**Kick-off: robot-shaped wellness therapy trolley**

Beauty salons and small therapy studios want a treatment machine that draws clients' eyes and rolls up to any couch. We'll sell it through salon distributors, 200 a year. It is a wheeled trolley shaped like a friendly robot. A beautician guides its one handpiece over the client by hand.

**Treatment**
- The handpiece gives pulsed current, gentle heat and suction.
- Pulses: up to 24 mA into 500 ohm, never over 30 mA on a fault. Two pairs of stick-on pads use 4 mm safety plugs.
- Heated surface: 43 °C at most. Suction: up to 42 kPa.
- Oil, gel and skin from one client must not reach the next.
- The handpiece reaches 1.1 m from the trolley and parks on it.
- Sessions are released by the client's ID-1 smart card. One press stops all treatment.

**Size and handling**
- Up to 1,350 mm tall, 550 mm wide and 30 kg.
- It locks in place beside the couch.
- It stands on a 10° slope, however its wheels point.
- With a wheel blocked, a push of 15% of its weight at screen height should not tip it.

**Knocks, with the trolley held**
- 100 N down on the parked handpiece.
- 70 N sideways on the outer end of the lead's connector.
- 100 N on the face.
- 50 N anywhere on the body, without opening its joints.
- 200 N at floor level on one wheel that meets a door strip.

**Supply and surroundings**
- 230 V through a detachable cord with an IEC 60320 C13 end; 50 W at most.
- Earth, insulation and leakage to IEC 60601-1.
- Smooth indoor floors; daily wiping with disinfectant.

**Money and shop**
- Works cost: 1,100 euro.
- We are a small salon-equipment maker. All tooling for the outer body must stay within 25,000 euro, and two fitters with hand tools do the assembly.

---

**What the brief loads**

1. **Nothing needs a drive.** The beautician's hand does the work, so head and arms are fixed. The hard cases are a tall body on a narrow base, and people leaning on what sticks out of it.

2. **The parked handpiece is a long lever.** It hangs 155 mm behind the rear upright's centre, so 100 N gives 15.5 N·m there. The connector's tail stands 108 mm behind its mounting, so 70 N gives 7.6 N·m.

**A robot skin that carries nothing heavy**

3. **Steel frame inside, plastic skin outside.** The alternative is a self-supporting body. The holder's 8.2 N·m on a 56 mm strip of 3 mm ABS gives 98 MPa (Z = 56 × 3²/6 = 84 mm³), and ABS yields near 40. So holder and connector are screwed through the rear shell to steel brackets on the frame. The 7 mm holes in the shell let it float round the M5 screws.

4. **The tooling limit picks the skin's process.** The body needs 14 different formed shapes. 25,000 euro leaves about 1,800 each, which suits vacuum-forming blocks but not injection moulds. Forming asks for draft, rounded edges and a nearly even wall, so the shells are 3 mm ABS with routed edges and openings. Side panels, arms and ears each use one shape for left and right.

5. **Seams allow for scatter.** Formed rims vary, so screwed shells stand 1 mm apart. A 2 mm lip bonded in each side panel reaches under both torso shells and backs up their rims.

**Standing up on a narrow base**

6. **Castors in the corners of a square base.** Four 75 mm castors stand 400 mm apart both ways under a skirt 462 mm square. Trailing inward, their contact line is 200 − 26 = 174 mm from the centre. Handpiece, lead and hook draw the centre of mass about 8 mm off centre, which leaves 166 mm. I estimate it 430 mm up: atan(166/430) = 21°.

7. **The push case needs a square base.** At screen height, 1,050 mm, the 15% push needs 0.15 × 1,050 = 158 mm, and the square gives 166. A round skirt of the same width, with its stems on a 185 mm radius, has its contact line only 185 × sin 45° − 26 = 105 mm out, and tips at 10% or less. Five castors under a round skirt at the full 550 mm, with stems 20 mm inside its edge, would pass: 255 × cos 36° − 26 = 180 mm. But the wheels would then swing out past 550 mm. The skirt would stand out past the arms, among feet and couch legs, and keep the trolley away from the couch. The brake pedals are short for the same reason: they reach 74 mm from their stems, and swing out to 2 × (200 + 74) = 548 mm. With a reach of 86 mm it would be 572.

8. **Weight goes low.** The base plate is 6 mm steel, 446 mm square, and weighs 8.9 kg. Nine slots of 120 × 8 mm let air in. They give 85 cm², over twice the fan's open area.

**The frame**

9. **Four 20 × 20 × 1.5 mm steel uprights, tied by rails at 400 and 640 mm.** The holder's 15.5 N·m gives about 37 MPa at a 9 mm nut hole (Z = 0.42 cm³). The handpiece also hangs 40 mm outboard of the upright, which adds about 7 MPa. The tube is sawn, drilled and welded in a jig, which needs no tooling for each part.

10. **Brackets and holder.** Two 4 mm steel brackets share the connector's load. At the weld, 35 N × 183 mm on a 20 × 4 mm section gives 120 MPa. The holder is 4 mm aluminium, 40 mm wide: 100 N × 99 mm gives 93 MPa at its bend. Its ring has a 48 mm gap, so the 38 mm grip lifts and leaves sideways. The lead's hook is bent from the same sheet, 20 mm wide, and sits under two of the rear shell's screws, which go into the service plate. A hand that pulls on its outer end with 50 N at 88 mm gives 83 MPa.

**A head that is a console**

11. **The face is the touch screen**, 1,050 mm up and leaning back 20° for a standing operator. A folded 4 mm aluminium bracket with two welded ribs carries it. The neck tube, 34 mm outside, has a 30 mm bore for the cable. A 100 N knock bends it by 20 N·m at its foot, or 13 MPa.

**Keeping the client apart from mains, heat and the last client**

12. **Everything behind the supply is fed from 12 V.** The bought supply is a 100 W medical type. The loads draw 3.2 A, so 38 W, or about 45 W from the mains at 85% efficiency.

13. **Pulses.** Three floating channels reach 92 V behind 3.2 kΩ. That gives 92/3,700 = 25 mA into 500 ohm, less the transformer's losses, and at most 29 mA into a short.

14. **Heat.** The controller regulates by one thermistor. A second one opens the heater's feed at 43 °C, and a 45 °C cut-out stands behind it. An alumina sleeve insulates the heater from the electrode.

15. **Suction.** An acetal cup holds a steel ring electrode round a heated brass button. Between them lies a 5 mm felt over an air channel, changed for each client. A trap bowl on the back protects the pump.

16. **Wiring.** Mains stays on the robot's right, and client lines run down the rear left upright. Client pairs have a plug type of their own. The run relay drops with the stop button and cuts pump, valve, heater and pulses.

**Bought parts**
- Castors, two with brakes; C14 inlet with switch and fuse; supply, fan, pump, valve and filter
- Screen, card reader, stop button, lead connector, 4 mm sockets, heater and cut-out

**Made parts**
- Shells: formed ABS, routed, painted
- Frame: S235 tube and laser-cut plate, welded, painted
- Bosses: sawn ABS bar and rod, solvent bonded
- Decks: routed phenolic laminate
- Handpiece: turned aluminium, acetal, ABS, steel and brass
- Crown tongue: printed

**Order of assembly**
1. Fit castors and base cover to the base plate. Lower the frame through the cover's opening and screw it up from below.
2. Slide in the lower deck with supply, pump and valve, then the upper deck with the boards.
3. Fit side panels with arms, then the front shell. Its screws are driven from behind, through holes in the rear rails.
4. Fit and wire the service plate.
5. Close the rear shell, then add lead hook, connector screws and holder from outside.
6. Bolt chin and head bracket to the neck; add visor, bezel and head back.
7. Hang up the handpiece and run the electrical tests.

For service, slack loops let the rear shell, service plate and screen come away with their wires on.

**Check against the brief**

- Height: met, 1,190 mm. Width: met, 487 mm over the arms; wheels and pedals swing out to 548 mm at most.
- Mass: to be tested. My budget was 22 kg; the parts add up to an estimated 27 kg.
- 10° slope: to be tested; 21° on the estimated centre of mass. Sliding isn't shown: uphill, with all wheels trailing back after a push forward, the braked rear pair carries only about 27% of the weight and needs a friction of 0.18/0.27 = 0.67. If floors give less, the front pair needs brakes too.
- 15% push with a wheel blocked: to be tested. By the sums it tips at 166/1,050 = 15.8%, about 42 N. The 8 mm to spare rest on my estimated centre of mass; if it proves worse, ballast opposite the handpiece must bring it back.
- Locking: met, by pedals on the rear castors. After a backward pull they lie under the base, and a short push forward brings them out.
- Handpiece, connector and face loads: to be tested. The sections worked out above stay near half of yield or below; welds and bracket flanges must still be worked out. I expect the connector's outer end to move about 3 mm.
- 50 N on the body: to be tested; I expect 0.3 mm at the side seams. Formed corners thin, in the visor to half the mean wall.
- 200 N on a wheel: to be tested. The stems stand 23 mm inside the base plate's edges, and 200 N × 111 mm on a strip 46 mm wide, less a 12.5 mm hole, gives about 110 MPa (Z = 33.5 × 6²/6 = 201 mm³). The castor itself is unproven: unless its hexagon helps, 200 N × 108 mm puts about 400 MPa on the M10 stem's root, past mild steel's yield. It needs a thicker or stronger stem.
- Pulse limits: to be tested, also with a failed component; the sums give 25 mA less losses into 500 ohm, and 29 mA into a short. But a channel's rail that fails to the full 12 V gives 120/3,200 = 37.5 mA: a miss, so the output board needs a second, independent limit.
- 43 °C: to be tested on the electrode's face. 42 kPa: to be tested at the cup; the pump's relief is set there.
- Hygiene: felt and trap are provided; to be tested with oil and gel. The cup is vented through the lead, so the lead's tube needs a way to be cleaned or changed. Daily wiping: to be tested; alcohol can craze the acrylic bezel, which then needs a hard coat.
- Reach: met all round, with a lead of about 1.8 m that lifts off its hook. Behind the trolley and on the robot's left 1.3 m would do. In front and on the robot's right the lead loses 0.4 to 0.5 m on its way round the torso, and 1.8 − 0.5 = 1.3 m are left. The hook on the back keeps the parked loop off the floor.
- Pad plugs and mains cord: met with standard parts. Card: the reader takes ID-1, but the software that releases sessions isn't shown. One-press stop: met, by the run relay.
- 50 W: to be tested; about 45 W if the supply reaches 85% efficiency.
- IEC 60601-1: to be type-tested; earth, insulation and leakage also on every trolley.
- Assembly by two fitters: to be tried on the first trolley.
- Works cost and tooling: not costed; quotes are needed before release. Formed shells, shared left and right shapes, plain tube and bought units serve them.

design.py (build123d, millimetres) builds the pieces and their assembly, and ends with product, the parts list, where each made piece names the folder of its shop programs. Its other words: bodies: what moves as one, the first standing still; joins: how the copies of a body hold; joints: a tree, each at 0 in the pose drawn; rolls: how it runs on the floor; cables: drawn only; order: each copy with the way it comes from, and how far; show: about six seconds of the product at work; along: threaded on before the wire is fixed; yearly: how many are made in a year; spec: the ratings, loads, sizes and flows of such a product; drives: what moves each axis. Part 1 of 4:

FILE: design.py
"""Robot-shaped wellness therapy trolley: vacuum-formed ABS shells on a welded frame, on four castors.

The face looks to -y and the robot's left is +x. No joint is driven: the handpiece does the work, in the beautician's hand.
"""

import functools
import math

from build123d import *


# A formed sheet thins unevenly, to half its mean wall in the visor's corners; walls are drawn even
WALL = 3  # the shells' mean wall
SEAM = 0.1  # bond line between shells
PANEL_GAP = 1  # between shells that are screwed on one by one: the scatter of two formed rims
PLAY = 0.2  # what a turned spigot is under its bore
CLEAR = {3: 3.4, 4: 4.5, 5: 5.5, 6: 6.6}  # clearance holes
PITCH = {3: 0.5, 4: 0.7, 5: 0.8, 6: 1, 10: 1.5}
WASHERS = {3: (3.2, 7, 0.5), 4: (4.3, 9, 0.8), 5: (5.3, 10, 1)}  # ISO 7089: bore, outside, thickness
LARGE_WASHER = (6.4, 18, 1.6)  # ISO 7093, M6

# Base
BASE_HALF, BASE_LOW, BASE_HIGH = 231, 104, 124  # half the square skirt's width, its edge above the floor, the cover's height
SKIRT_TOP, BASE_CORNER = (228, 66), 40  # half width and height of the skirt's upper edge; radius of its corners
SLOPE_FOOT, SLOPE_TOP = (212, 66), (184, 98)  # radius and height of the round slope's two edges
PEDESTAL_R = 172
BASE_OPENING = (256, 200, 24)
BAND_T, BAND_LOW, BAND_HIGH, BAND_END = 1.5, 69, 98, 37  # its ends are square to each other, BAND_END past the axis
BASE_PLATE_HALF, BASE_PLATE_T = 223, 6  # it fills the skirt, and is thick enough for a castor that hits a threshold
WELD_NUT = (12.5, 17, 8, 1.15)  # DIN 929 M10: hole, flats, height, pilot
BASE_BOSS_R = 145
AIR_SLOT, AIR_SLOT_PITCH, AIR_SLOTS = (120, 8), 16, 9
CASTOR_H, CASTOR_TRAIL, WHEEL_D, WHEEL_W, HUB_D, CASTOR_WEB = 108, 26, 75, 19, 58, 18
CASTOR_STEM_L, PEDAL_PIVOT, PEDAL_TIP, PEDAL_TRAVEL = 15, (52, 80), (72, 56), 12  # a longer pedal would swing out past 550
CASTOR_PITCH, CASTOR_HEXAGON = 400, (17, 11)  # between stems, both ways; flats and height, with room for a plain spanner
CASTOR_WAYS = {-45: 60, -135: -15, 45: 80, 135: 80}  # where each stem stands, and the way it trails
BRAKED = (3, 4)  # the rear pair: pushed from behind, both pedals trail out past the skirt

# Torso: a barrel whose side view is a slot, bulged across its width
TORSO_Z, TORSO_SPAN = 513, 310  # middle height, distance between the slot's centres
CROWN_R, BULGE_R, TORSO_HALF = 183, 400, 176
EDGE_HALF, EDGE_R, EDGE_SLOPE = 178, 24, 62  # the rounded edge toward the side panels
TORSO_LOW, TORSO_TOP = BASE_LOW + BASE_HIGH + PANEL_GAP, 830
NAME_RECESS, NAME_Z, NAME_DEEP = (140, 28, 9), 356, 3
CARD_Z, CARD, CARD_OUT = 611, (54, 85.6, 0.76), 50  # ISO/IEC 7810 ID-1
READER_NOSE, READER_WINDOW, READER_PROUD, READER_EARS_Y = (82, 17), (83, 18, 3.5), 6, -158
PANEL_R, PANEL_RIM, PANEL_FIELD, PANEL_FIELD_R = 139, 14, 10, 104  # radius, heights of rim and field
LIP_T, LIP_REACH, LIP_WINDOW_R = 2, 10, 117  # bonded in a panel's rim, it reaches under the rims of both shells
SERVICE_Z, SERVICE_FLOOR, SERVICE_WINDOW = 520, (176, 236, 20), (124, 216, 10)
SERVICE_SCREWS = [(x, z) for x in (-75, 75) for z in (-100, 0, 100)]
SOCKET_X, SOCKET_Z = 134, 558
SOCKET_PLATE, SOCKET_SCREW_PITCH = (34, 3), 60  # inside the shell: it keys the socket, and is screwed to the frame
HOLDER_X, HOLDER_PAD_Z = 118, 735  # the stop button stands opposite
SOCKET_PAD_D, HOLDER_PAD_D, PAD_PROUD, PAD_HOLE = 50, 56, 2, 7  # flat pads under all three; the shell floats on the screws through them

# Yoke and collar
YOKE_GAP, YOKE_HALF, BIB_R, BIB_CORNER = 0.15, 146, 260, 70
BIB_LOW, BACK_BIB_LOW = 700, 762
COLLAR_R, COLLAR_FOOT_R, COLLAR_EDGE, COLLAR_TOP, COLLAR_BLEND = 141, 136, 835, 841, 8
BEAD_R, BEAD_PROUD = 26, 4
BEAD_LINE = [(0, 715, 0), (55, 722, 0), (96, 740, 0), (119, 768, 1), (124, 794, 6)]  # x, z and two thirds of how far the bead has sunk there

# Arms
SHOULDER, ARM_ANGLE, ARM_SPAN = (-18, 680), 30, 180  # y and z of the shoulder; degrees forward; shoulder to hand
SHOULDER_R, HAND_R, ARM_FLAT = 86, 58, 0.42  # the dome's height is this share of its half width
ARM_BACK, ARM_PAD, ARM_PAD_R, ARM_PAD_END, ARM_SCREWS = 17, 5, 22, 90, (-36, 24)
ARM_SEAM = 0.15  # bond line between its two trimmed rims
WRIST, WRIST_BOW, WRIST_GROOVE = 167, 15, (2, 0.8)  # from the shoulder; how far its ends lie back; cutter's diameter, depth

# Head: z runs out of the face, y up along it, from the ears' centre
FACE_TILT, EAR_Y, EAR_Z, VISOR_DEEP = 20, -3, 985, 161
FACE_HALF, FACE_TOP, FACE_LOW, BROW_R, JAW_R = 137, 160, -131, 230, 290
SIDE_DRAFT, BROW_DRAFT, JAW_DRAFT, CHEEK_DRAFT = 2.6, 3.2, 9, 3
FACE_EDGE_R, VISOR_EDGE_R = 5, 10
JAW_Z = 900  # where the visor ends and the chin begins
BEZEL, BEZEL_UP, BEZEL_WINDOW, BEZEL_SCREWS = (250, 212, 5), 12, (172, 134), (232, 194)
SCREEN_GLASS, SCREEN_WINDOW, SCREEN_FLANGE, SCREEN_STUDS = (190, 150), (194, 154, 4), (216, 160, 1.6), (206, 144)
GASKET_T, GASKET_W, GASKET_ROOM = 3, 3, 2  # narrow, and of soft foam (8 kPa at 25%), so that it gives and the bezel stays flat
BACK_AXIS = 6  # the head back's axis lies this far inside the visor, for draft
BACK_SEAT_Z, BACK_SEAT_D, BACK_SEAT_UP, BACK_SCREW_PITCH = -154, 50, 8, 24
TONGUE_ARC, TONGUE_T, TONGUE_BOND, TONGUE_LAP, TONGUE_RIB = 44, 9, 18, 21, 0.6  # under the crown's seam
TONGUE_SCREW_WAYS, TONGUE_SCREW_LEAN = (-18, 0, 18), 6
EAR_R, EAR_HIGH, DISH_R, DISH_FLOOR_R, DISH_DEEP = 123, 26, 64, 53, 11
NECK_R, NECK_LOW, NECK_TOP, CHIN_R, CHEEK_HALF = 127, 836, 856, 171, 140
NAPE_Y, NAPE_R, NAPE_DRAFT = 141, 194, 10
NECK_BORE, NECK_BOLT_CIRCLE = 30, 80
BUSH_HOLE, BUSH_BORE, BUSH_FLANGE, BUSH_BARB = 20, 17, (24, 1.6), (0.6, 4)  # for the cable at both ends of the neck

# Frame
TUBE, TUBE_WALL, TUBE_CORNER, PLATE_T = 20, 1.5, 2, 4
POST_X, POST_Y, POST_TOP = 105, 75, 780
RAIL_LEVELS = (400, 640)
FRONT_BOSS_X, SIDE_BOSS_RISE, DECK_SCREW_X = 52, 145, 75
FLOAT_HOLE, ACCESS_HOLE, VENT_HOLE = 8, 12, 4  # a shell floats on its screws until its seams are even
RAIL_SLEEVE_D, RAIL_SLEEVE_BORE, WELD_CHAMFER = 10, 7, 0.9
FOOT_BAR, FOOT_SCREW_Y = (32, 188, 8), 40
TOP_PLATE, TOP_PLATE_WINDOW, TOP_PLATE_WINDOW_X = (240, 180, 10), (60, 110, 10), 62
NECK_TUBE_D, NECK_FLANGE_D = 34, 100
BOSS_D, BOSS_BAR, ARM_BOSS_L = 20, (15, 20, 3), 18
BOSS_SOCKET, BOSS_PLAY = 0.8, 0.5  # depth of the routed socket that places a boss, and its room for the cement
INSERTS, INSERT_DEEP = {4: (5, 6), 5: (6, 10)}, 13  # hole, length
RIVET_NUTS = {4: (6, 9, 1, 7.5, 4.5), 6: (9, 13, 1.5, 10, 6.5)}  # hole, head, head's height, length as set, thread's length
CLINCH_NUTS = {4: (5.4, 7.9, 2), 5: (6.4, 8.7, 2), 6: (8.7, 11, 4)}  # hole, body, its height
FRAME_EARTH_Z, TIE_LEVELS, TIE_BUNDLE = 545, (580, 500, 580, SOCKET_Z), 9  # a cable tie on each upright
STANDOFF_L, STANDOFF_STUD, STANDOFF_RISE = 60, 12, 95  # the service plate's standoffs, above and below its middle
SERVICE_PLATE, SERVICE_WAIST = (230, 240, 1.5), (176, 166)
HOLDER_BRACKET_W, HOLDER_BRACKET_LAP, SOCKET_BRACKET_W, SOCKET_BRACKET_OUT, FLANGE_END = 36, 15, 20, 2, 10  # on the rear left upright: they carry holder and socket
BRACKET_T, BRACKET_BEND_R, BRACKET_FACE, BRACKET_W, BRACKET_TAIL_W, BRACKET_TOE_Y = 4, 5, (248, 210), 100, 44, -82
BRACKET_TAB, BRACKET_TAIL_END, BRACKET_FOOT_END = 8, 12, 48
RIB_T, RIB_X, RIB_WEB, RIB_CORNER, RIB_NOTCH = 3, 44, 20, 8, (166, 32)  # the screen slides in through the notch

# Units on the service plate (from its middle, as seen from behind)
FAN_AT, FAN_SIDE, FAN_T, FAN_PITCH, FAN_BORE, FAN_HUB, GUARD_WIRE = (0, 60), 80, 25, 71.5, 76.4, 35, 1.6
INLET_AT, INLET_CUT, INLET_PITCH, INLET_SWITCH_Y, INLET_PINS_Y, INLET_BEHIND = (32, -72), (27.5, 47.5), 40, 14, -13.5, 24  # IEC 60320 C14
FILTER_AT, FILTER_NECK, FILTER_FLAT, FILTER_NECK_L, FILTER_NUT = (-34, -28), 26, 12, 10, (32, 4)  # the neck's flat keeps the bowl upright
FILTER_HEAD, FILTER_OUT, FILTER_BOWL, FILTER_THREAD_L, FILTER_ELEMENT = (38, 36), 26, (33, 50), 8, (14, 14)
EXHAUST_AT, EARTH_AT, CLIP_AT = (-8, -96), (34, -14), (69, -32)
INLET_BOOT_WALL, INLET_BOOT_GRIP, INLET_BOOT_DEEP, INLET_BOOT_NECK = 1.5, 1.4, 58, (9.5, 10, 52)  # the neck's bore, its length, and how far it lies behind the plate's face
MAINS_D, CLIP_BAND, CLIP_BEND_R, CLIP_HOLE, CLIP_REACH, CLIP_END = 6, (10, 1.2), 1, 4.4, 11, 16  # the sheathed mains pair and its P-clip
PAD_PAIRS, PAD_PITCH, PAD_SOCKET_D, PAD_SOCKET_L, PAD_TAB = [(-42, 4), (2, 4)], 19, 12, 22, (4.8, 0.8, 8)  # 4 mm safety sockets
RECEPTACLE, RECEPTACLE_GRIP = (9, 16), 0.05  # its sleeve covers a socket's tab

# Decks and what stands on them
DECK, DECK_CORNER, DECK_HOLE, SPACER_L = (186, 200, 3), 8, 5, 10
SUPPLY, SUPPLY_AT, SUPPLY_HOLES, SUPPLY_SCREW_IN, SUPPLY_STEP, SUPPLY_PITCH = (129, 97, 30), (-42, 0), (105, 77), 2, 17, 9.5
PUMP_AT, PUMP_FEET, PUMP_MOUNT, PUMP_AXIS_Z = (52, -20), (54, 70), 15, 23
VALVE_AT, VALVE_SCREW_PITCH = (44, 54), 30
BARB_L = 12
CONTROL_BOARD, CONTROL_AT = (136, 100, 1.6), (0, -48)
OUTPUT_BOARD, OUTPUT_AT = (130, 90, 1.6), (0, 52)
BOARD_HOLE, BOARD_MARGIN, BOARD_CORNER = 3.2, 5, 3
CONTROL_PLUGS = {"supply": (-52, 14), "screen": (-14, -43), "reader": (12, -43), "pump": (58, -32), "valve": (58, -18), "heater": (58, 10),
                 "link": (32, 44), "fan": (-14, 44), "stop": (-28, 44)}
SENSOR_AT = (52, 34)
PLUG_PITCH = {"PH": 2, "XH": 2.5, "KK": 2.54, "VH": 3.96, "Mini-Fit": 5.5}  # Mini-Fit Jr. takes wire to 3.1 mm, and is kept for the client's lines alone
OUTPUT_PLUGS = {"link": (-58, 0), "handpiece": (57, -27), "pad 1": (57, 0), "pad 2": (57, 27)}

# Holder and handpiece; the handpiece's z is 0 where it rests on the holder
HOLDER_Z, HOLDER_T, HOLDER_BEND_R, HOLDER_W, HOLDER_REACH = 776, 4, 5, 40, 82
HOLDER_RING, HOLDER_HOLE, HOLDER_GAP, HOLDER_SCREW_PITCH, HOLDER_TOE = 88, 70, 48, 20, 20
HOOK_W, HOOK_LINE = 20, [(0, 110), (0, -34), (90, -34), (90, -8)]  # the lead's hook from the side, outward and up from its lower screw
RING_D, RING_H, RING_CHAMFER, RING_GROOVES, RING_GROOVE = 88, 33, 3, (10, 16.5, 23), (1.6, 1)
RING_LIP, RING_THREAD, RING_PITCH, RING_RELIEF, RING_THREAD_TO, LEAD_IN = 3, 76, 1.5, (77, 9), 25, 0.5
GRIP_D, GRIP_NECK_D, GRIP_FLARE, GRIP_BALL_D, GRIP_BALL_Z = 38, 66, 56, 41, -80
GRIP_FLANGE_D, GRIP_FLANGE_T, GRIP_BORE, GRIP_MOUTH, GRIP_MOUTH_END, GRIP_FLOOR = 74, 4, 25, 52, -36, -82
DOWEL, DOWEL_R, DOWEL_WAY, DOWEL_IN, DOWEL_HOLES = (3, 20), 30, 60, 6, (2.98, 3.2)  # keys the cup; reamed in the grip, drilled in the cup
GLAND_SEAT, GLAND_FLATS, GLAND_L, GLAND_BOOT_L, GLAND_DROOP, GLAND_WAY = 16, 24, 17, 30, 25, 205
GLAND_THREAD, GLAND_PITCH, GLAND_THREAD_L, GLAND_TAPPED, GLAND_DRILLED = 20, 1.5, 7, 14, 17
LEAD_D = 14
CUP_FLOOR, CUP_THREAD, CUP_LAND, CUP_SEAT, CUP_TOP, CUP_HOLLOW_D = 16, (11, 22), 26, 31, 33.5, 66
BELL_D, BELL_FLOOR = 44, 24  # the room that the skin is drawn into, 11 deep from the ring electrode's rim to the felt
FELT_T, FELT_GRIP, AIR_CHANNEL = 5, 0.5, (6, 2)  # the felt is a push fit, over a channel that draws air through it all round
ELECTRODE_D, ELECTRODE_H, ELECTRODE_SCREW_R, ELECTRODE_TAP = 72, 9, 29, 5.5
BUTTON_D, BUTTON_STEM, BUTTON_PITCH, BUTTON_STEM_L, BUTTON_THREAD_L = 24, 12, 1, 17, 10
BUTTON_H = CUP_SEAT + ELECTRODE_H - BELL_FLOOR  # level with the ring electrode, so that both meet the skin without suction
SLEEVE, SLEEVE_IN, SLEEVE_WALL, HEATER_D, HEATER_L, THERMISTOR = (8, 26), 19, 1, 6, 20, (1.8, 4)  # the sleeve insulates the heater from the client
ELECTRODE_EDGE, BUTTON_EDGE = 2, 4
SEAL_CORD, SEAL_SEAT, AIR_PORT_R, AIR_PORT_WAY, TAG_T = 2, (17, 1.6), 17.5, 90, 0.8
RING_SEAL_BORE, RIM_SEAL_BORE, SEAL_GROOVE = 47, 66, 2.5  # inside and outside the ring electrode's screws; the outer size also between cup and grip
THREAD_SEAL_BORE, THREAD_SEAL_Z = 75, 30  # between cup and head ring, it shuts their thread at the wet face
RING_MOUTH_D = THREAD_SEAL_BORE + SEAL_CORD + SEAL_SEAT[1]
CUT_OUT = (3.8, 15, 7)
PLUG_L, PLUG_D, PLUG_TAIL_D, BOOT_D, BOOT_BEND_R, BOOT_DROP = 100, 33, 26, 19, 46, 36
SOCKET_THREAD, SOCKET_FLATS, SOCKET_FLANGE, SOCKET_FRONT, SOCKET_BEHIND = 24, 22, (32, 2), 12, 16
NECK_ROOM = 0.25  # round a keyed neck in its panel

# Stop button, 22 mm
STOP_D, STOP_HOLE, STOP_NECK_L, STOP_COLLAR, STOP_HEAD, STOP_RISE, STOP_TRAVEL = 22, 22.5, 13, (29.5, 11), (30, 19), 39, 5
STOP_STEM, STOP_NUT, STOP_BLOCK, STOP_DEEP, STOP_TERMINAL_PITCH = 18, (29, 6), (10, 38), 47, 28

LOW = (Align.CENTER, Align.CENTER, Align.MIN)
HIGH = (Align.CENTER, Align.CENTER, Align.MAX)


def sin(degrees):
    return math.sin(math.radians(degrees))


def cos(degrees):
    return math.cos(math.radians(degrees))


def tan(degrees):
    return math.tan(math.radians(degrees))


def grid(across, along):
    """The four corners of a hole pattern."""
    return [(i * across / 2, j * along / 2) for i in (-1, 1) for j in (-1, 1)]


def circle(radius, angles):
    return [(radius * cos(a), radius * sin(a)) for a in angles]


def on_barrel(x, z, way=1, proud=0):
    """The point of the torso's skin at x and z, on its back (way 1) or front (-1), and the skin's normal there."""
    across = math.sqrt(BULGE_R**2 - x**2)
    radius, rise = CROWN_R - BULGE_R + across, max(z - TORSO_Z - TORSO_SPAN / 2, 0)
    y = way * math.sqrt(radius**2 - rise**2)
    normal = Vector(x, across * y / radius, across * rise / radius) / BULGE_R
    return Vector(x, y, z) + normal * proud, normal


def pad_plane(x, z):
    """The flat top of a pad on the rear shell; its x is level."""
    point, normal = on_barrel(x, z, 1, PAD_PROUD)
    return Plane(point, x_dir=Vector(0, 0, 1).cross(normal), z_dir=normal)


def arm_plane(side):
    """Where an arm's back lies on its panel; x runs from the shoulder to the hand."""
    return Plane((side * (TORSO_HALF + SEAM + PANEL_FIELD), *SHOULDER), x_dir=(0, -sin(ARM_ANGLE), -cos(ARM_ANGLE)), z_dir=(side, 0, 0))


TORSO = Pos(0, 0, TORSO_Z)
HEAD = Plane((0, EAR_Y, EAR_Z), x_dir=(1, 0, 0), z_dir=(0, -cos(FACE_TILT), sin(FACE_TILT)))
JAW = Plane(HEAD.location.inverse() * Pos(0, 0, JAW_Z + PANEL_GAP))
HEAD_HALF = FACE_HALF + VISOR_DEEP * tan(SIDE_DRAFT)
HEAD_CROWN = FACE_TOP + VISOR_DEEP * tan(BROW_DRAFT)
SOCKET_PAD, HOLDER_PAD, STOP_PAD = pad_plane(SOCKET_X, SOCKET_Z), pad_plane(HOLDER_X, HOLDER_PAD_Z), pad_plane(-HOLDER_X, HOLDER_PAD_Z)
SOCKET_SCREWS, HOLDER_SCREWS = [[(0, way * pitch / 2) for way in (-1, 1)] for pitch in (SOCKET_SCREW_PITCH, HOLDER_SCREW_PITCH)]
BASE_PLATE_TOP = CASTOR_H + BASE_PLATE_T
FRAME_LOW = BASE_PLATE_TOP + PLATE_T
SERVICE_Y = POST_Y + TUBE / 2 + RIVET_NUTS[6][2] + STANDOFF_L + SERVICE_PLATE[2]  # the plate's outer face
NECK_BOLTS = circle(NECK_BOLT_CIRCLE / 2, (45, 135, 225, 315))
BASE_BOSSES = circle(BASE_BOSS_R, (0, 90, 180, 270))
ELECTRODE_SCREWS = circle(ELECTRODE_SCREW_R, (0, 120, 240))
AIR_PORT, DOWEL_AT = circle(AIR_PORT_R, [AIR_PORT_WAY])[0], circle(DOWEL_R, [DOWEL_WAY])[0]
CASTORS = circle(CASTOR_PITCH / math.sqrt(2), CASTOR_WAYS)
BAR_SOCKET = (BOSS_BAR[0] + BOSS_PLAY, BOSS_BAR[1] + BOSS_PLAY, BOSS_BAR[2] + BOSS_PLAY / 2)
BOSS_MITRE = math.degrees(math.asin(FRONT_BOSS_X / (BULGE_R - WALL)))
BELLY_Y = CROWN_R - BULGE_R + (BULGE_R - WALL) * cos(BOSS_MITRE) + BOSS_SOCKET / cos(BOSS_MITRE)  # the floor of a socket in the belly
BELLY_SOCKETS = {side: [Plane((side * FRONT_BOSS_X, -BELLY_Y, z - TORSO_Z), x_dir=(cos(BOSS_MITRE), side * sin(BOSS_MITRE), 0), z_dir=(-side * sin(BOSS_MITRE), cos(BOSS_MITRE), 0))
                        for z in (*RAIL_LEVELS, CARD_Z)] for side in (1, -1)}
SIDE_BOSS_Y = POST_Y + TUBE / 2 + RIVET_NUTS[6][2] + BOSS_BAR[0] / 2  # it lies on a rivet nut in an upright
PANEL_SOCKETS = grid(2 * SIDE_BOSS_Y, 2 * SIDE_BOSS_RISE)
TONGUE = Pos(0, HEAD_CROWN - BROW_R, 0)  # the axis of the crown's arc, in the head
TONGUE_SCREWS = [Rot(0, 0, a) * Pos(0, BROW_R - HEAD_CROWN, BACK_AXIS) * Rot(-90 - TONGUE_SCREW_LEAN, 0, 0) * Pos(0, 0, HEAD_CROWN - WALL) for a in TONGUE_SCREW_WAYS]


# ---------------------------------------------------------------- The skin
# Each body is given by its inset: 0 is the outside, WALL the forming tool.


def section(corners, inset):
    """Half of an outline about the y axis, through corners (r, height, fillet) from the axis outward and down."""
    with BuildSketch() as outline:
        Polygon(*[(-r, h) for r, h, _ in corners], *[(r, h) for r, h, _ in corners[::-1]], align=None)
        for r, h, radius in corners:
            if radius:
                fillet([v for v in outline.vertices() if abs(abs(v.X) - r) + abs(v.Y - h) < 0.001], radius)
        if inset:
            offset(amount=-inset, kind=Kind.INTERSECTION)
        split(bisect_by=Plane.YZ)
    return outline.sketch


def turned(corners, inset=0):
    with BuildPart() as body:
        with BuildSketch(Plane.XZ):
            add(section(corners, inset))
        revolve(axis=Axis.Z)
    return body.part


def round_slot(profile, span=TORSO_SPAN):
    """A profile (x across, y outward) run round a slot, such as the torso's side view."""
    with BuildPart() as body:
        with BuildSketch():
            add(profile)
            mirror(about=Plane.XZ)
        extrude(amount=span / 2, both=True)
        for end in (1, -1):
            with BuildSketch(Plane.XY.offset(end * span / 2)):
                add(profile)
            revolve(axis=Axis((0, 0, end * span / 2), (end, 0, 0)), revolution_arc=180)
    return body.part


def slot_dish(corners, inset, span=TORSO_SPAN):
    """The same from corners as for a turned body; its top looks along x."""
    return round_slot(section(corners, inset).mirror(Plane((0, 0, 0), z_dir=(1, -1, 0))), span)


def pad(diameter, inset, span=0):
    """A pad with its flat top at z = 0 and a rounded edge: round, or drawn out along y."""
    corners = [(diameter / 2, 0, 8), (diameter / 2 + 7, -7, 0), (diameter / 2 + 7, -16, 0)]
    return Plane((0, 0, 0), x_dir=(0, 0, 1), z_dir=(0, 1, 0)) * slot_dish(corners, inset, span) if span else turned(corners, inset)


def socket_neck(room=0):
    """Two flats keep the lead socket from turning with its plug."""
    with BuildSketch() as neck:
        Circle(SOCKET_THREAD / 2 + room)
        Rectangle(2 * SOCKET_THREAD, SOCKET_FLATS + 2 * room, mode=Mode.INTERSECT)
    return neck.sketch


@functools.cache
def base_body(inset):
    """A square skirt that carries a round slope and pedestal."""
    (half, top), (foot, z) = SKIRT_TOP, SLOPE_FOOT
    draft, run = (BASE_HALF - half) / top, (foot - SLOPE_TOP[0]) / (SLOPE_TOP[1] - z)
    wide = 2 * (BASE_HALF + 20 * draft - inset)
    with BuildPart() as body:
        with BuildSketch(Plane.XY.offset(-20)):
            RectangleRounded(wide, wide, BASE_CORNER - inset)
        extrude(amount=20 + top - inset, taper=math.degrees(math.atan(draft)))
        fillet(body.faces().sort_by(Axis.Z)[-1].edges(), 6 - inset)
        add(turned([(PEDESTAL_R, BASE_HIGH, 6), (PEDESTAL_R + 2, SLOPE_TOP[1] + 3, 8), (*SLOPE_TOP, 6), (foot + 10 * run, z - 10, 0)], inset))
        fillet(body.edges(Select.NEW), 6 + inset)
    return body.part


def make_base_cover():
    with BuildPart() as cover:
        add(base_body(0))
        add(base_body(WALL), mode=Mode.SUBTRACT)
        split(bisect_by=Plane.XY)
        with BuildSketch(Plane.XY.offset(BASE_HIGH)):
            RectangleRounded(*BASE_OPENING)
        extrude(amount=-2 * WALL, mode=Mode.SUBTRACT)
        with Locations(*[(x, y, BASE_HIGH - WALL + BOSS_SOCKET) for x, y in BASE_BOSSES]):
            Cylinder((BOSS_D + BOSS_PLAY) / 2, WALL, align=HIGH, mode=Mode.SUBTRACT)
    return cover.part


def band_body(inset):
    """The base's slope, carried on past both its edges."""
    (r0, z0), (r1, z1) = SLOPE_FOOT, SLOPE_TOP
    run = (r0 - r1) / (z1 - z0)
    return turned([(r1 - 8 * run, z1 + 8, 10), (r0 + 20 * run, z0 - 20, 0)], inset - BAND_T - SEAM)


def make_base_band():
    with BuildPart() as band:
        add(band_body(0))
        add(band_body(BAND_T), mode=Mode.SUBTRACT)
        with Locations((BAND_END, BAND_END, BAND_LOW)):
            Box(2 * BASE_HALF, 2 * BASE_HALF, BAND_HIGH - BAND_LOW, align=(Align.MAX, Align.MAX, Align.MIN), mode=Mode.INTERSECT)
    return band.part


@functools.cache
def barrel(inset):
    foot = EDGE_HALF + PANEL_R / tan(EDGE_SLOPE) - inset / sin(EDGE_SLOPE)
    with BuildSketch() as profile:
        with Locations((0, CROWN_R - BULGE_R)):
            Circle(BULGE_R - inset)
        Trapezoid(2 * foot, CROWN_R + 20, EDGE_SLOPE, align=(Align.CENTER, Align.MIN), mode=Mode.INTERSECT)
        fillet(profile.vertices().filter_by_position(Axis.Y, 1, CROWN_R - 20), EDGE_R - inset)
    return round_slot(profile.sketch)


def name_recess(inset):
    """What the name plate's recess takes from the belly."""
    wide, high, corner = NAME_RECESS
    with BuildPart() as recess:
        with BuildSketch(Plane.XZ.offset(CROWN_R - 25)):
            with Locations((0, NAME_Z - TORSO_Z)):
                RectangleRounded(wide + 2 * inset + 8, high + 2 * inset + 8, corner + inset + 2)
        extrude(amount=50)
        with Locations((0, BULGE_R - CROWN_R, 0)):
            Cylinder(BULGE_R - NAME_DEEP - inset, 2 * TORSO_SPAN, mode=Mode.SUBTRACT)
        fillet(recess.faces().sort_by(SortBy.AREA)[-2:].filter_by(GeomType.CYLINDER)[0].edges(), 8 + inset)
    return recess.part


@functools.cache
def front_body(inset):
    with BuildPart() as body:
        add(barrel(inset))
        add(name_recess(inset), mode=Mode.SUBTRACT)
    return body.part


@functools.cache
def rear_body(inset):
    wide, high, corner = SERVICE_FLOOR
    with BuildPart() as recess:  # for the service plate
        with BuildSketch(Plane.XZ.offset(-SERVICE_Y - WALL + inset)):
            with Locations((0, SERVICE_Z - TORSO_Z)):
                RectangleRounded(wide + inset, high + inset, corner + inset / 2)
        extrude(amount=-45, taper=-37)
        fillet(recess.faces().sort_by(Axis.Y)[0].edges(), 4 + inset)
    with BuildPart() as body:
        add(barrel(inset))
        add(recess.part, mode=Mode.SUBTRACT)
        fillet(body.edges(Select.NEW), 6 - inset)
        for plane, diameter, span in ((SOCKET_PAD, SOCKET_PAD_D, SOCKET_SCREW_PITCH), (HOLDER_PAD, HOLDER_PAD_D, 0), (STOP_PAD, HOLDER_PAD_D, 0)):
            with Locations(TORSO.inverse() * plane.location):
                add(pad(diameter, inset, span))
    return body.part


def torso_half(way):
    """The room that the front (-1) or the rear (1) shell keeps of the barrel."""
    with BuildPart() as room:
        with Locations((0, way * (CROWN_R + PANEL_GAP / 2), TORSO_LOW - TORSO_Z)):
            Box(2 * (TORSO_HALF - PANEL_GAP), 2 * CROWN_R, TORSO_TOP - TORSO_LOW, align=LOW)
    return room.part


def make_front_shell():
    with BuildPart() as shell:
        add(front_body(0))
        add(front_body(WALL), mode=Mode.SUBTRACT)
        add(torso_half(-1), mode=Mode.INTERSECT)
        with BuildSketch(Plane.XZ):  # the card reader's nose
            with Locations((0, CARD_Z - TORSO_Z)):
                RectangleRounded(*READER_WINDOW)
        extrude(amount=2 * CROWN_R, mode=Mode.SUBTRACT)
        with BuildSketch(*BELLY_SOCKETS[1], *BELLY_SOCKETS[-1]):
            RectangleRounded(*BAR_SOCKET)
        extrude(amount=WALL, mode=Mode.SUBTRACT)
    return shell.part


def make_rear_shell():
    with BuildPart() as shell:
        add(rear_body(0))
        add(rear_body(WALL), mode=Mode.SUBTRACT)
        add(torso_half(1), mode=Mode.INTERSECT)
        with BuildSketch(Plane.XZ):
            with Locations((0, SERVICE_Z - TORSO_Z)):
                RectangleRounded(*SERVICE_WINDOW)
                with Locations(*SERVICE_SCREWS):
                    Circle(CLEAR[5] / 2)  # wide for M4, so that the shell can grow
        extrude(amount=-2 * CROWN_R, mode=Mode.SUBTRACT)
        with BuildSketch(Plane(TORSO.inverse() * SOCKET_PAD.location)):
            add(socket_neck(NECK_ROOM))
        extrude(amount=2 * WALL, both=True, mode=Mode.SUBTRACT)
        for plane, diameter, places in ((STOP_PAD, STOP_HOLE, [(0, 0)]), (SOCKET_PAD, PAD_HOLE, SOCKET_SCREWS), (HOLDER_PAD, PAD_HOLE, HOLDER_SCREWS)):
            with Locations(*[TORSO.inverse() * plane.location * Pos(at) for at in places]):
                Cylinder(diameter / 2, 4 * WALL, mode=Mode.SUBTRACT)
    return shell.part


@functools.cache
def panel_body(inset):
    corners = [(PANEL_FIELD_R, PANEL_FIELD, 8), (PANEL_FIELD_R + 8, PANEL_RIM, 12), (PANEL_R - PANEL_RIM / 4, PANEL_RIM, 11), (PANEL_R + 5, -20, 0)]
    return slot_dish(corners, inset)


PANEL_HOLES = sorted({(round(side * (SHOULDER[0] - along * sin(ARM_ANGLE)), 3) + 0, SHOULDER[1] - along * cos(ARM_ANGLE) - TORSO_Z) for side in (1, -1) for along in ARM_SCREWS})


def make_side_panel():
    with BuildPart() as panel:
        add(panel_body(0))
        add(panel_body(WALL), mode=Mode.SUBTRACT)
        split(bisect_by=Plane.YZ)
        with BuildSketch(Plane.YZ):  # for the screws of a left or a right arm
            with Locations(*PANEL_HOLES):
                Circle(CLEAR[5] / 2)
        extrude(amount=PANEL_RIM, mode=Mode.SUBTRACT)
        with BuildSketch(Plane.YZ):
            with Locations(*PANEL_SOCKETS):
                RectangleRounded(*BAR_SOCKET)
        extrude(amount=PANEL_FIELD - WALL + BOSS_SOCKET, mode=Mode.SUBTRACT)
    return panel.part


def lip_window():
    return SlotCenterToCenter(TORSO_SPAN, 2 * LIP_WINDOW_R, rotation=90, mode=Mode.PRIVATE)


def make_panel_lip():
    """It laps the seam between a side panel and both shells, and bears their rims when they are pushed."""
    with BuildPart() as lip:
        add(panel_body(WALL + SEAM))
        add(panel_body(WALL + SEAM + LIP_T), mode=Mode.SUBTRACT)
        split(bisect_by=Plane.YZ.offset(-LIP_REACH))
        split(bisect_by=Plane.XY.offset(TORSO_LOW + PANEL_GAP - TORSO_Z))  # clear of the base cover
        with BuildSketch(Plane.YZ):
            add(lip_window())
        extrude(amount=PANEL_RIM, mode=Mode.SUBTRACT)
    return lip.part


def collar(inset):
    edge = COLLAR_EDGE - TORSO_Z
    return turned([(COLLAR_R - 30, edge + 25, 0), (COLLAR_R, edge, 5), (COLLAR_FOOT_R - 4, edge - 110, 0)], inset)


def bib_bead(inset):
    """The raised border of the bib, which dies away toward the shoulders."""
    line = [(-x, z, sunk) for x, z, sunk in BEAD_LINE[:0:-1]] + BEAD_LINE
    points = [on_barrel(x, z, -1, YOKE_GAP + WALL + BEAD_PROUD - BEAD_R - 1.5 * sunk)[0] - TORSO.position for x, z, sunk in line]
    with BuildPart() as bead:
        with BuildLine():
            path = Spline(*points)
        with BuildSketch(Plane(path @ 0, x_dir=(path % 0).cross(Vector(1, 0, 0)), z_dir=path % 0)):
            Circle(BEAD_R - inset)
        sweep(path=path)
    return bead.part


@functools.cache
def yoke_body(inset, bead):
    with BuildPart() as body:
        add(barrel(inset - WALL - YOKE_GAP))
        add(collar(inset))
        fillet(body.edges(Select.NEW), COLLAR_BLEND + inset)
        if bead:
            add(bib_bead(inset))
    return body.part


def bib_outline(low):
    """The bib as seen from the front."""
    with BuildSketch() as outline:
        with Locations((0, low - TORSO_Z + BIB_R)):
            Circle(BIB_R)
            Rectangle(2 * YOKE_HALF, 3 * BIB_R, mode=Mode.INTERSECT)
        fillet(outline.vertices().group_by(Axis.Y)[0], BIB_CORNER if low == BIB_LOW else BIB_CORNER / 4)
        split(bisect_by=Plane.XZ.offset(TORSO_Z - COLLAR_TOP))
    return outline.sketch


def yoke_half(low, bead):
    with BuildPart() as yoke:
        add(yoke_body(0, bead))
        add(yoke_body(WALL, bead), mode=Mode.SUBTRACT)
        with BuildSketch(Plane.XZ.offset(PANEL_GAP / 2)):
            add(bib_outline(low))
        extrude(amount=2 * CROWN_R, mode=Mode.INTERSECT)
    return yoke.part


def make_front_yoke():
    return yoke_half(BIB_LOW, True)


def make_rear_yoke():
    return yoke_half(BACK_BIB_LOW, False)


def arm_outline(inset):
    """An arm as seen from the side: two circles and their tangents."""
    turn = 90 - math.degrees(math.asin((SHOULDER_R - HAND_R) / ARM_SPAN))
    with BuildSketch() as outline:
        with BuildLine():
            shoulder = CenterArc((0, 0), SHOULDER_R - inset, turn, 360 - 2 * turn)
            hand = CenterArc((ARM_SPAN, 0), HAND_R - inset, -turn, 2 * turn)
            Line(shoulder @ 1, hand @ 0)
            Line(hand @ 1, shoulder @ 0)
        make_face()
    return outline.sketch


ARM_RIM, ARM_SINK = 1, 0.34  # the dome starts this far above its widest line, for draft; share of the inset by which its inside sinks


@functools.cache
def arm_dome(inset):
    flat = ARM_FLAT - inset * (1 - ARM_FLAT - ARM_SINK) / ((SHOULDER_R + HAND_R) / 2 - inset)
    with BuildPart() as round_body:
        with BuildSketch(Plane.XZ):
            add(arm_outline(inset))
            split(bisect_by=Plane.XZ)
        revolve(axis=Axis.X)
    with BuildPart() as dome:
        with Locations((0, 0, -ARM_RIM - ARM_SINK * inset)):
            add(round_body.part.transform_geometry(Matrix([[1, 0, 0, 0], [0, -1, 0, 0], [0, 0, -flat, 0]])))
    return dome.part


def wrist_line():
    """Centres of the ball cutter along the wrist groove."""
    cutter, deep = WRIST_GROOVE
    slope = (SHOULDER_R - HAND_R) / ARM_SPAN
    line = []
    for a in range(-72, 73, 6):
        along = WRIST - WRIST_BOW * sin(a) ** 2
        half = (SHOULDER_R - along * slope) / math.sqrt(1 - slope**2)
        line.append(Vector(along, (half + cutter / 2 - deep) * sin(a), (half * ARM_FLAT + cutter / 2 - deep) * cos(a) - ARM_RIM))
    return line


def make_arm_shell():
    line = wrist_line()
    with BuildPart() as arm:
        add(arm_dome(0))
        add(arm_dome(WALL), mode=Mode.SUBTRACT)
        split(bisect_by=Plane.XY)
        with BuildLine():
            path = Spline(*line)
        with BuildSketch(Plane(path @ 0, x_dir=(path % 0).cross(Vector(0, 0, 1)), z_dir=path % 0)):
            Circle(WRIST_GROOVE[0] / 2)
        sweep(path=path, mode=Mode.SUBTRACT)
    return arm.part


@functools.cache
def arm_tray(inset):
    with BuildPart() as tray:
        with BuildSketch(Plane.XY.offset(-10)):
            add(arm_outline(inset - 10 * tan(3)))
        extrude(amount=10 + ARM_BACK - inset, taper=3)
        fillet(tray.faces().sort_by(Axis.Z)[-1].edges(), 11 - inset)
    with BuildPart() as seat:
        with BuildSketch(Plane.XY.offset(ARM_BACK - 8)):
            SlotCenterPoint(((ARM_SCREWS[0] + ARM_PAD_END) / 2, 0), (ARM_PAD_END, 0), 2 * (ARM_PAD_R + ARM_PAD + 8 - inset * math.sqrt(2)))
        extrude(amount=8 + ARM_PAD - inset, taper=45)
        fillet(seat.faces().sort_by(Axis.Z)[-1].edges(), 6 - inset)
    return tray.part + seat.part


def make_arm_back():
    with BuildPart() as back:
        add(arm_tray(0))
        add(arm_tray(WALL), mode=Mode.SUBTRACT)
        split(bisect_by=Plane.XY)
        with Locations(*[(along, 0, ARM_BACK + ARM_PAD) for along in ARM_SCREWS]):
            Hole(CLEAR[5] / 2)
    return back.part


@functools.cache
def visor_body(inset):
    deep = VISOR_DEEP + 30
    with BuildPart() as body:
        with BuildSketch(Plane.XZ):
            with Locations((0, VISOR_DEEP - inset)):
                Trapezoid(2 * (FACE_HALF - inset + (deep + inset) * tan(SIDE_DRAFT)), deep, 90 - SIDE_DRAFT, align=(Align.CENTER, Align.MAX))
        extrude(amount=2 * FACE_TOP, both=True)
        for apex, radius, way, draft in ((FACE_TOP, BROW_R, 1, BROW_DRAFT), (FACE_LOW, JAW_R, -1, JAW_DRAFT)):
            with Locations(Pos(0, apex, VISOR_DEEP) * Rot(way * draft, 0, 0) * Pos(0, -way * radius, 0)):
                Cylinder(radius - inset, 4 * deep, mode=Mode.INTERSECT)
        fillet([e for e in body.edges() if e.bounding_box().size.Z > VISOR_DEEP], VISOR_EDGE_R - inset)
        fillet(body.faces().sort_by(Axis.Z)[-1].edges(), FACE_EDGE_R - inset)
    return body.part


def make_visor():
    """Its face is skimmed to the wall's thickness, which sets the gasket's squeeze."""
    with BuildPart() as visor:
        add(visor_body(0))
        add(visor_body(WALL), mode=Mode.SUBTRACT)
        split(bisect_by=Plane.XY)
        split(bisect_by=JAW)
        with BuildSketch(Plane.XY.offset(VISOR_DEEP)):
            with Locations((0, BEZEL_UP)):
                RectangleRounded(*SCREEN_WINDOW)
                with GridLocations(*BEZEL_SCREWS, 2, 2):
                    Circle(CLEAR[6] / 2)  # wide for M5, so that the visor can grow
        extrude(amount=-WALL, mode=Mode.SUBTRACT)
    return visor.part


@functools.cache
def back_body(inset):
    """The visor's brow, run on round the ears."""
    with BuildPart() as body:
        with BuildSketch(Plane.XY.offset(BACK_AXIS)):
            with Locations((0, HEAD_CROWN - BROW_R)):
                Circle(BROW_R - inset)
            Rectangle(4 * HEAD_HALF, 2 * HEAD_CROWN, align=(Align.CENTER, Align.MIN), mode=Mode.INTERSECT)
        revolve(axis=Axis((0, 0, BACK_AXIS), (1, 0, 0)), revolution_arc=-180)
        with BuildSketch(Plane.XZ):
            with Locations((0, 2 * BACK_AXIS)):
                Trapezoid(2 * (HEAD_HALF - PANEL_GAP / 2 - inset + 2 * BACK_AXIS * tan(SIDE_DRAFT)), 2 * HEAD_CROWN, 90 - SIDE_DRAFT, rotation=180, align=(Align.CENTER, Align.MIN))
        extrude(amount=2 * HEAD_CROWN, both=True, mode=Mode.INTERSECT)
        fillet([e for e in body.edges() if e.bounding_box().size.Z > 50], VISOR_EDGE_R - inset)
        with Locations((0, BACK_SEAT_UP, BACK_SEAT_Z)):
            add(pad(BACK_SEAT_D, -inset), mode=Mode.SUBTRACT)
    return body.part


def make_head_back():
    with BuildPart() as back:
        add(back_body(0))
        add(back_body(WALL), mode=Mode.SUBTRACT)
        split(bisect_by=Plane.XY.offset(-PANEL_GAP), keep=Keep.BOTTOM)
        split(bisect_by=JAW)
        with Locations((0, BACK_SEAT_UP, BACK_SEAT_Z)):
            with GridLocations(BACK_SCREW_PITCH, 0, 2, 1):
                Cylinder(CLEAR[5] / 2, 30, mode=Mode.SUBTRACT)
        with Locations(*[TONGUE * place for place in TONGUE_SCREWS]):
            Cylinder(CLEAR[5] / 2, 4 * WALL, mode=Mode.SUBTRACT)
    return back.part


def make_crown_tongue():
    """Bonded inside the visor with its rib against the rim; the head back laps over it up to the rib, and is screwed to it."""
    crown, dome = BROW_R - WALL, HEAD_CROWN - WALL - SEAM / 2
    foot, end = [(BROW_R - HEAD_CROWN + math.sqrt(dome**2 - (BACK_AXIS + back) ** 2), -back) for back in (PANEL_GAP, TONGUE_LAP)]
    with BuildPart() as tongue:
        with BuildSketch(Plane.XZ.rotated((0, 0, 90 - TONGUE_ARC / 2))):
            with BuildLine():
                Polyline(end, (crown - TONGUE_T, -TONGUE_LAP), (crown - TONGUE_T, TONGUE_BOND), (crown - SEAM - TONGUE_BOND * tan(BROW_DRAFT), TONGUE_BOND),
                         (crown - SEAM, 0), (crown + TONGUE_RIB, 0), (crown + TONGUE_RIB, -0.4 * PANEL_GAP), foot)
                RadiusArc(foot, end, dome)
            make_face()
        revolve(axis=Axis.Z, revolution_arc=TONGUE_ARC)
        with Locations(*TONGUE_SCREWS):
            Cylinder(INSERTS[4][0] / 2, 3 * TONGUE_T, mode=Mode.SUBTRACT)
    return tongue.part


@functools.cache
def ear_body(inset):
    return turned([(DISH_FLOOR_R, EAR_HIGH - DISH_DEEP, 4), (DISH_R, EAR_HIGH + 1, 5), (98, EAR_HIGH - 6, 70), (EAR_R - 3, 9, 14), (EAR_R + 20 / 3, -20, 0)], inset)


def make_ear():
    with BuildPart() as ear:
        add(ear_body(0))
        add(ear_body(WALL), mode=Mode.SUBTRACT)
        split(bisect_by=Plane.XY)
    return ear.part


def make_ear_disc():  # closes the ear from behind
    with BuildPart() as disc:
        Cylinder(EAR_R, WALL, align=LOW)
    return disc.part


@functools.cache
def chin_body(inset):
    """Upside down, as it is formed: the rim lies at z = 0 and the neck points up."""
    bowl, high = JAW_Z - NECK_TOP, JAW_Z - NECK_LOW
    flare = (CHIN_R - NECK_R - 1.5) / bowl
    with BuildPart() as body:
        add(turned([(NECK_R, high, 5), (NECK_R + 1.5, bowl, 6), (CHIN_R + 15 * flare, -15, 0)], inset))
        with BuildSketch(Plane.XZ):  # flat cheeks under the ears
            with Locations((0, -20)):
                Trapezoid(2 * (CHEEK_HALF - inset + 20 * tan(CHEEK_DRAFT)), 2 * high, 90 - CHEEK_DRAFT, align=(Align.CENTER, Align.MIN))
        extrude(amount=2 * CHIN_R, both=True, mode=Mode.INTERSECT)
        with Locations((0, NAPE_R - NAPE_Y, -20)):  # the nape
            nape = NAPE_R - inset / cos(NAPE_DRAFT)
            Cone(nape + 20 * tan(NAPE_DRAFT), nape - 100 * tan(NAPE_DRAFT), 120, align=LOW, mode=Mode.INTERSECT)
    return body.part


def make_chin():
    with BuildPart() as chin:
        add(chin_body(0))
        add(chin_body(WALL), mode=Mode.SUBTRACT)
        split(bisect_by=Plane.XY)
        with Locations((0, 0, JAW_Z - NECK_LOW)):
            Hole(NECK_BORE / 2)
            with Locations(*NECK_BOLTS):
                Hole(CLEAR[6] / 2)
    return chin.part


# ---------------------------------------------------------------- Bosses, solvent-bonded into sockets inside the shells

BOSS_LENGTHS = {
    "Base boss": BASE_LOW + BASE_HIGH - WALL + BOSS_SOCKET - SEAM - BASE_PLATE_TOP,
    "Front boss": round(BELLY_Y - SEAM - POST_Y - TUBE / 2, 1),
    "Reader boss": round(BELLY_Y - SEAM + READER_EARS_Y, 1),
    "Side boss": TORSO_HALF + PANEL_FIELD - WALL + BOSS_SOCKET - POST_X + TUBE / 2,
    "Arm boss": ARM_BOSS_L,
}


def rod_boss(length):
    """A hole for a heat-set insert lies in its top, at z = 0."""
    with BuildPart() as rod:
        Cylinder(BOSS_D / 2, length, align=HIGH)
        Hole(INSERTS[5][0] / 2, INSERT_DEEP)
    return rod.part


def mitred_boss(length):
    """The same from flat bar, which its socket clocks so that the mitre lies on the belly."""
    with BuildPart() as bar:
        with BuildSketch():
            RectangleRounded(*BOSS_BAR)
        extrude(amount=-length - BOSS_D)
        split(bisect_by=Plane((0, 0, -length), z_dir=(-sin(BOSS_MITRE), 0, cos(BOSS_MITRE))))
        Hole(INSERTS[5][0] / 2, INSERT_DEEP)
    return bar.part


def make_base_boss():
    return rod_boss(BOSS_LENGTHS["Base boss"])


def make_front_boss():
    return mitred_boss(BOSS_LENGTHS["Front boss"])


def make_reader_boss():
    return mitred_boss(BOSS_LENGTHS["Reader boss"])


def make_side_boss():
    """It reaches past an upright, and is screwed to its face."""
    with BuildPart() as bar:
        with BuildSketch():
            RectangleRounded(*BOSS_BAR)
        extrude(amount=-BOSS_LENGTHS["Side boss"])
        with Locations((0, 0, -TUBE / 2)):
            Cylinder(FLOAT_HOLE / 2, BOSS_BAR[0], rotation=(0, 90, 0), mode=Mode.SUBTRACT)
    return bar.part


def make_arm_boss():  # a screw through the arm back's hole places it while the cement sets
    return rod_boss(BOSS_LENGTHS["Arm boss"])


# ---------------------------------------------------------------- Base plate and frame, MIG welded

UPRIGHT_HOLES = [middle + way * rise - FRAME_LOW for middle, rise in ((SERVICE_Z, STANDOFF_RISE), (TORSO_Z, SIDE_BOSS_RISE)) for way in (-1, 1)]
RAIL_L, SIDE_RAIL_L, NECK_TUBE_L = 2 * POST_X - TUBE, 2 * POST_Y - TUBE, NECK_LOW - POST_TOP - 2 * PLATE_T


def make_base_plate():
    with BuildPart() as plate:
        with BuildSketch():
            RectangleRounded(2 * BASE_PLATE_HALF, 2 * BASE_PLATE_HALF, BASE_CORNER - BASE_HALF + BASE_PLATE_HALF)
            with GridLocations(0, AIR_SLOT_PITCH, 1, AIR_SLOTS):
                SlotOverall(*AIR_SLOT, mode=Mode.SUBTRACT)
        extrude(amount=BASE_PLATE_T)
        with Locations(*CASTORS):
            Hole(WELD_NUT[0] / 2)
        with Locations(*grid(2 * POST_X, 2 * FOOT_SCREW_Y), *BASE_BOSSES):  # wide for the cover's M5, so that it can be centred
            Hole(CLEAR[6] / 2)
    return plate.part


def square_tube():
    with BuildSketch() as profile:
        RectangleRounded(TUBE, TUBE, TUBE_CORNER)
        RectangleRounded(TUBE - 2 * TUBE_WALL, TUBE - 2 * TUBE_WALL, TUBE_CORNER - TUBE_WALL, mode=Mode.SUBTRACT)
    return profile.sketch


def make_upright():
    with BuildPart() as upright:
        extrude(square_tube(), amount=POST_TOP - FRAME_LOW)
        with BuildSketch(Plane.XZ):  # for the rivet nuts of standoffs and side bosses; those without one vent the tube
            with Locations(*[(0, z) for z in UPRIGHT_HOLES]):
                Circle(RIVET_NUTS[6][0] / 2)
        extrude(amount=-TUBE, mode=Mode.SUBTRACT)
    return upright.part


def cross_rail(hole):
    """A tube along x with a hole through it in line with each front boss; its top takes the deck's rivet nuts."""
    with BuildPart() as tube:
        with BuildSketch(Plane.YZ):
            add(square_tube())
        extrude(amount=RAIL_L / 2, both=True)
        with BuildSketch(Plane.XZ):
            with GridLocations(2 * FRONT_BOSS_X, 0, 2, 1):
                Circle(hole / 2)
        extrude(amount=TUBE, both=True, mode=Mode.SUBTRACT)
        with Locations((-DECK_SCREW_X, 0, TUBE / 2), (DECK_SCREW_X, 0, TUBE / 2)):
            Hole(RIVET_NUTS[4][0] / 2, TUBE / 2)
    return tube.part


def make_front_rail():
    with BuildPart() as rail:
        add(cross_rail(RAIL_SLEEVE_D + PLAY))
        sides = rail.faces().filter_by(Plane.XZ).sort_by(Axis.Y)
        chamfer([edge for side in (sides[0], sides[-1]) for edge in side.edges().filter_by(GeomType.CIRCLE)], WELD_CHAMFER)
    return rail.part

def make_rail_sleeve():
    """Welded through a front rail and dressed flush, so that the front shell's screw doesn't crush the tube."""
    with BuildPart() as sleeve:
        Cylinder(RAIL_SLEEVE_D / 2, TUBE, align=LOW)
        Hole(RAIL_SLEEVE_BORE / 2)
    return sleeve.part


def make_rear_rail():  # its holes let a driver through to the front shell's screws
    return cross_rail(ACCESS_HOLE)


def make_side_rail():
    with BuildPart() as tube:
        with BuildSketch(Plane.YZ):
            add(square_tube())
        extrude(amount=SIDE_RAIL_L / 2, both=True)
        with Locations((0, 0, -TUBE / 2)):
            Cylinder(VENT_HOLE / 2, TUBE, mode=Mode.SUBTRACT)
    return tube.part


def make_foot_bar():
    with BuildPart() as bar:
        with BuildSketch():
            RectangleRounded(*FOOT_BAR)
        extrude(amount=PLATE_T)
        with GridLocations(0, 2 * FOOT_SCREW_Y, 1, 2):
            Hole(CLINCH_NUTS[6][0] / 2)
    return bar.part


def make_top_plate():
    with BuildPart() as plate:
        with BuildSketch():
            RectangleRounded(*TOP_PLATE)
            with GridLocations(2 * TOP_PLATE_WINDOW_X, 0, 2, 1):
                RectangleRounded(*TOP_PLATE_WINDOW, mode=Mode.SUBTRACT)
        extrude(amount=PLATE_T)
        Hole(BUSH_HOLE / 2)
        with Locations(*DECK_SCREWS):  # for a driver to the upper deck's screws
            Hole(ACCESS_HOLE / 2)
    return plate.part


def make_neck_tube():
    with BuildPart() as tube:
        Cylinder(NECK_TUBE_D / 2, NECK_TUBE_L, align=LOW)
        Hole(NECK_BORE / 2)
    return tube.part


def make_neck_flange():
    with BuildPart() as flange:
        Cylinder(NECK_FLANGE_D / 2, PLATE_T, align=LOW)
        Hole(NECK_BORE / 2)
        with Locations(*NECK_BOLTS):
            Hole(CLINCH_NUTS[6][0] / 2)
    return flange.part


# ---------------------------------------------------------------- Decks, boards and service plate


def about(centre, points):
    return [(centre[0] + x, centre[1] + y) for x, y in points]


def board_holes(size):
    return grid(size[0] - 2 * BOARD_MARGIN, size[1] - 2 * BOARD_MARGIN)


DECK_SCREWS = grid(2 * DECK_SCREW_X, 2 * POST_Y)
SUPPLY_SCREWS = about(SUPPLY_AT, grid(*SUPPLY_HOLES[::-1]))
PUMP_SCREWS = about(PUMP_AT, grid(*PUMP_FEET))
VALVE_SCREWS = about(VALVE_AT, circle(VALVE_SCREW_PITCH / 2, (0, 180)))
BOARD_SCREWS = about(CONTROL_AT, board_holes(CONTROL_BOARD)) + about(OUTPUT_AT, board_holes(OUTPUT_BOARD))
LOWER_DECK_HOLES = {CLEAR[3]: SUPPLY_SCREWS + VALVE_SCREWS, CLEAR[4]: PUMP_SCREWS, DECK_HOLE: DECK_SCREWS}
UPPER_DECK_HOLES = {CLEAR[3]: BOARD_SCREWS, DECK_HOLE: DECK_SCREWS}
FAN_SCREWS = about(FAN_AT, grid(FAN_PITCH, FAN_PITCH))
INLET_SCREWS = about(INLET_AT, circle(INLET_PITCH / 2, (0, 180)))
STANDOFFS = grid(2 * POST_X, 2 * STANDOFF_RISE)
PAD_SOCKETS = [at for pair in PAD_PAIRS for at in about(pair, circle(PAD_PITCH / 2, (180, 0)))]


def drilled_sheet(size, corner, holes):
    with BuildPart() as sheet:
        with BuildSketch():
            RectangleRounded(size[0], size[1], corner)
        extrude(amount=size[2])
        for diameter, places in holes.items():
            with Locations(*places):
                Hole(diameter / 2)
    return sheet.part


def make_lower_deck():
    return drilled_sheet(DECK, DECK_CORNER, LOWER_DECK_HOLES)


def make_upper_deck():
    return drilled_sheet(DECK, DECK_CORNER, UPPER_DECK_HOLES)


def make_control_board():
    return drilled_sheet(CONTROL_BOARD, BOARD_CORNER, {BOARD_HOLE: board_holes(CONTROL_BOARD)})


def make_output_board():
    return drilled_sheet(OUTPUT_BOARD, BOARD_CORNER, {BOARD_HOLE: board_holes(OUTPUT_BOARD)})


def filter_neck(room=0):
    with BuildSketch() as neck:
        Circle(FILTER_NECK / 2 + room)
        with Locations((0, FILTER_FLAT + room)):
            Rectangle(FILTER_NECK, FILTER_NECK, align=(Align.CENTER, Align.MIN), mode=Mode.SUBTRACT)
    return neck.sketch


def make_service_plate():
    """Its outer face lies at z = 0."""
    wide, high, thick = SERVICE_PLATE
    holes = {CLEAR[6] + 1: STANDOFFS, CLINCH_NUTS[4][0]: SERVICE_SCREWS, FAN_BORE: [FAN_AT], CLEAR[5]: [*FAN_SCREWS, EXHAUST_AT], CLEAR[3]: INLET_SCREWS,
             PAD_SOCKET_D + 0.3: PAD_SOCKETS, 4: [EARTH_AT, CLIP_AT]}
    keyed = filter_neck(NECK_ROOM)
    with BuildPart() as plate:
        with BuildSketch() as outline:
            Rectangle(wide, high)
            Rectangle(2 * wide, SERVICE_WAIST[1], mode=Mode.SUBTRACT)
            Rectangle(*SERVICE_WAIST)
            fillet(outline.vertices(), 6)
            with Locations(INLET_AT):
                RectangleRounded(*INLET_CUT, 1, mode=Mode.SUBTRACT)
            with Locations(FILTER_AT):
                add(keyed, mode=Mode.SUBTRACT)
        extrude(amount=-thick)
        for diameter, places in holes.items():
            with Locations(*places):
                Hole(diameter / 2)
    return plate.part


# ---------------------------------------------------------------- Head bracket, bezel, holder and the frame's brackets

FACE = HEAD.location * Pos(0, BEZEL_UP, VISOR_DEEP)  # the visor's front, at the bezel's middle
BRACKET_FRONT = FACE * Pos(0, 0, -WALL)
BRACKET_TAIL = HEAD.location * Pos(0, BACK_SEAT_UP, BACK_SEAT_Z + WALL)
BRACKET_Z = NECK_LOW + WALL


def side_view(place, along, behind=0):
    point = (place * Pos(0, along, -behind)).position
    return (point.Y, point.Z - BRACKET_Z)


# The outer face of the bracket from the side: top of the face plate, knee, toe, heel, end of the tail
BRACKET_LINE = [side_view(BRACKET_FRONT, BRACKET_FACE[1] / 2), side_view(BRACKET_FRONT, -BRACKET_FACE[1] / 2 - BRACKET_TAB), (BRACKET_TOE_Y, 0),
                side_view(BRACKET_TAIL, (BRACKET_Z - BRACKET_TAIL.position.Z) / cos(FACE_TILT)), side_view(BRACKET_TAIL, BRACKET_TAIL_END)]


def bent_strip(corners, thick, radius):
    """The side view of a strip whose outer face runs through the corners, turning left at each."""
    with BuildSketch() as strip:
        with BuildLine():
            FilletPolyline(*corners, radius=radius + thick)
            offset(amount=thick, side=Side.LEFT)
        make_face()
        for end, near in ((corners[0], corners[1]), (corners[-1], corners[-2])):
            way = Vector(end) - Vector(near)
            with Locations(Pos(end) * Rot(0, 0, math.degrees(math.atan2(way.Y, way.X)))):
                Rectangle(2 * thick, 4 * thick, align=(Align.MIN, Align.CENTER), mode=Mode.SUBTRACT)
    return strip.sketch


def bracket_face():
    with BuildSketch() as face:
        RectangleRounded(*BRACKET_FACE, 8)
        RectangleRounded(SCREEN_GLASS[0] + 3, SCREEN_GLASS[1] + 3, 2, mode=Mode.SUBTRACT)
        with GridLocations(*BEZEL_SCREWS, 2, 2):
            Circle(CLINCH_NUTS[5][0] / 2, mode=Mode.SUBTRACT)
        with GridLocations(*SCREEN_STUDS, 2, 2):
            Circle(3 / 2, mode=Mode.SUBTRACT)
    return face.sketch


def bracket_foot_holes():
    with BuildSketch() as holes:
        Circle(BUSH_HOLE / 2)
        with Locations(*NECK_BOLTS):
            Circle(CLEAR[6] / 2)
    return holes.sketch


def bracket_tail_holes():
    with BuildSketch() as holes:
        with GridLocations(BACK_SCREW_PITCH, 0, 2, 1):
            Circle(CLINCH_NUTS[4][0] / 2)
    return holes.sketch
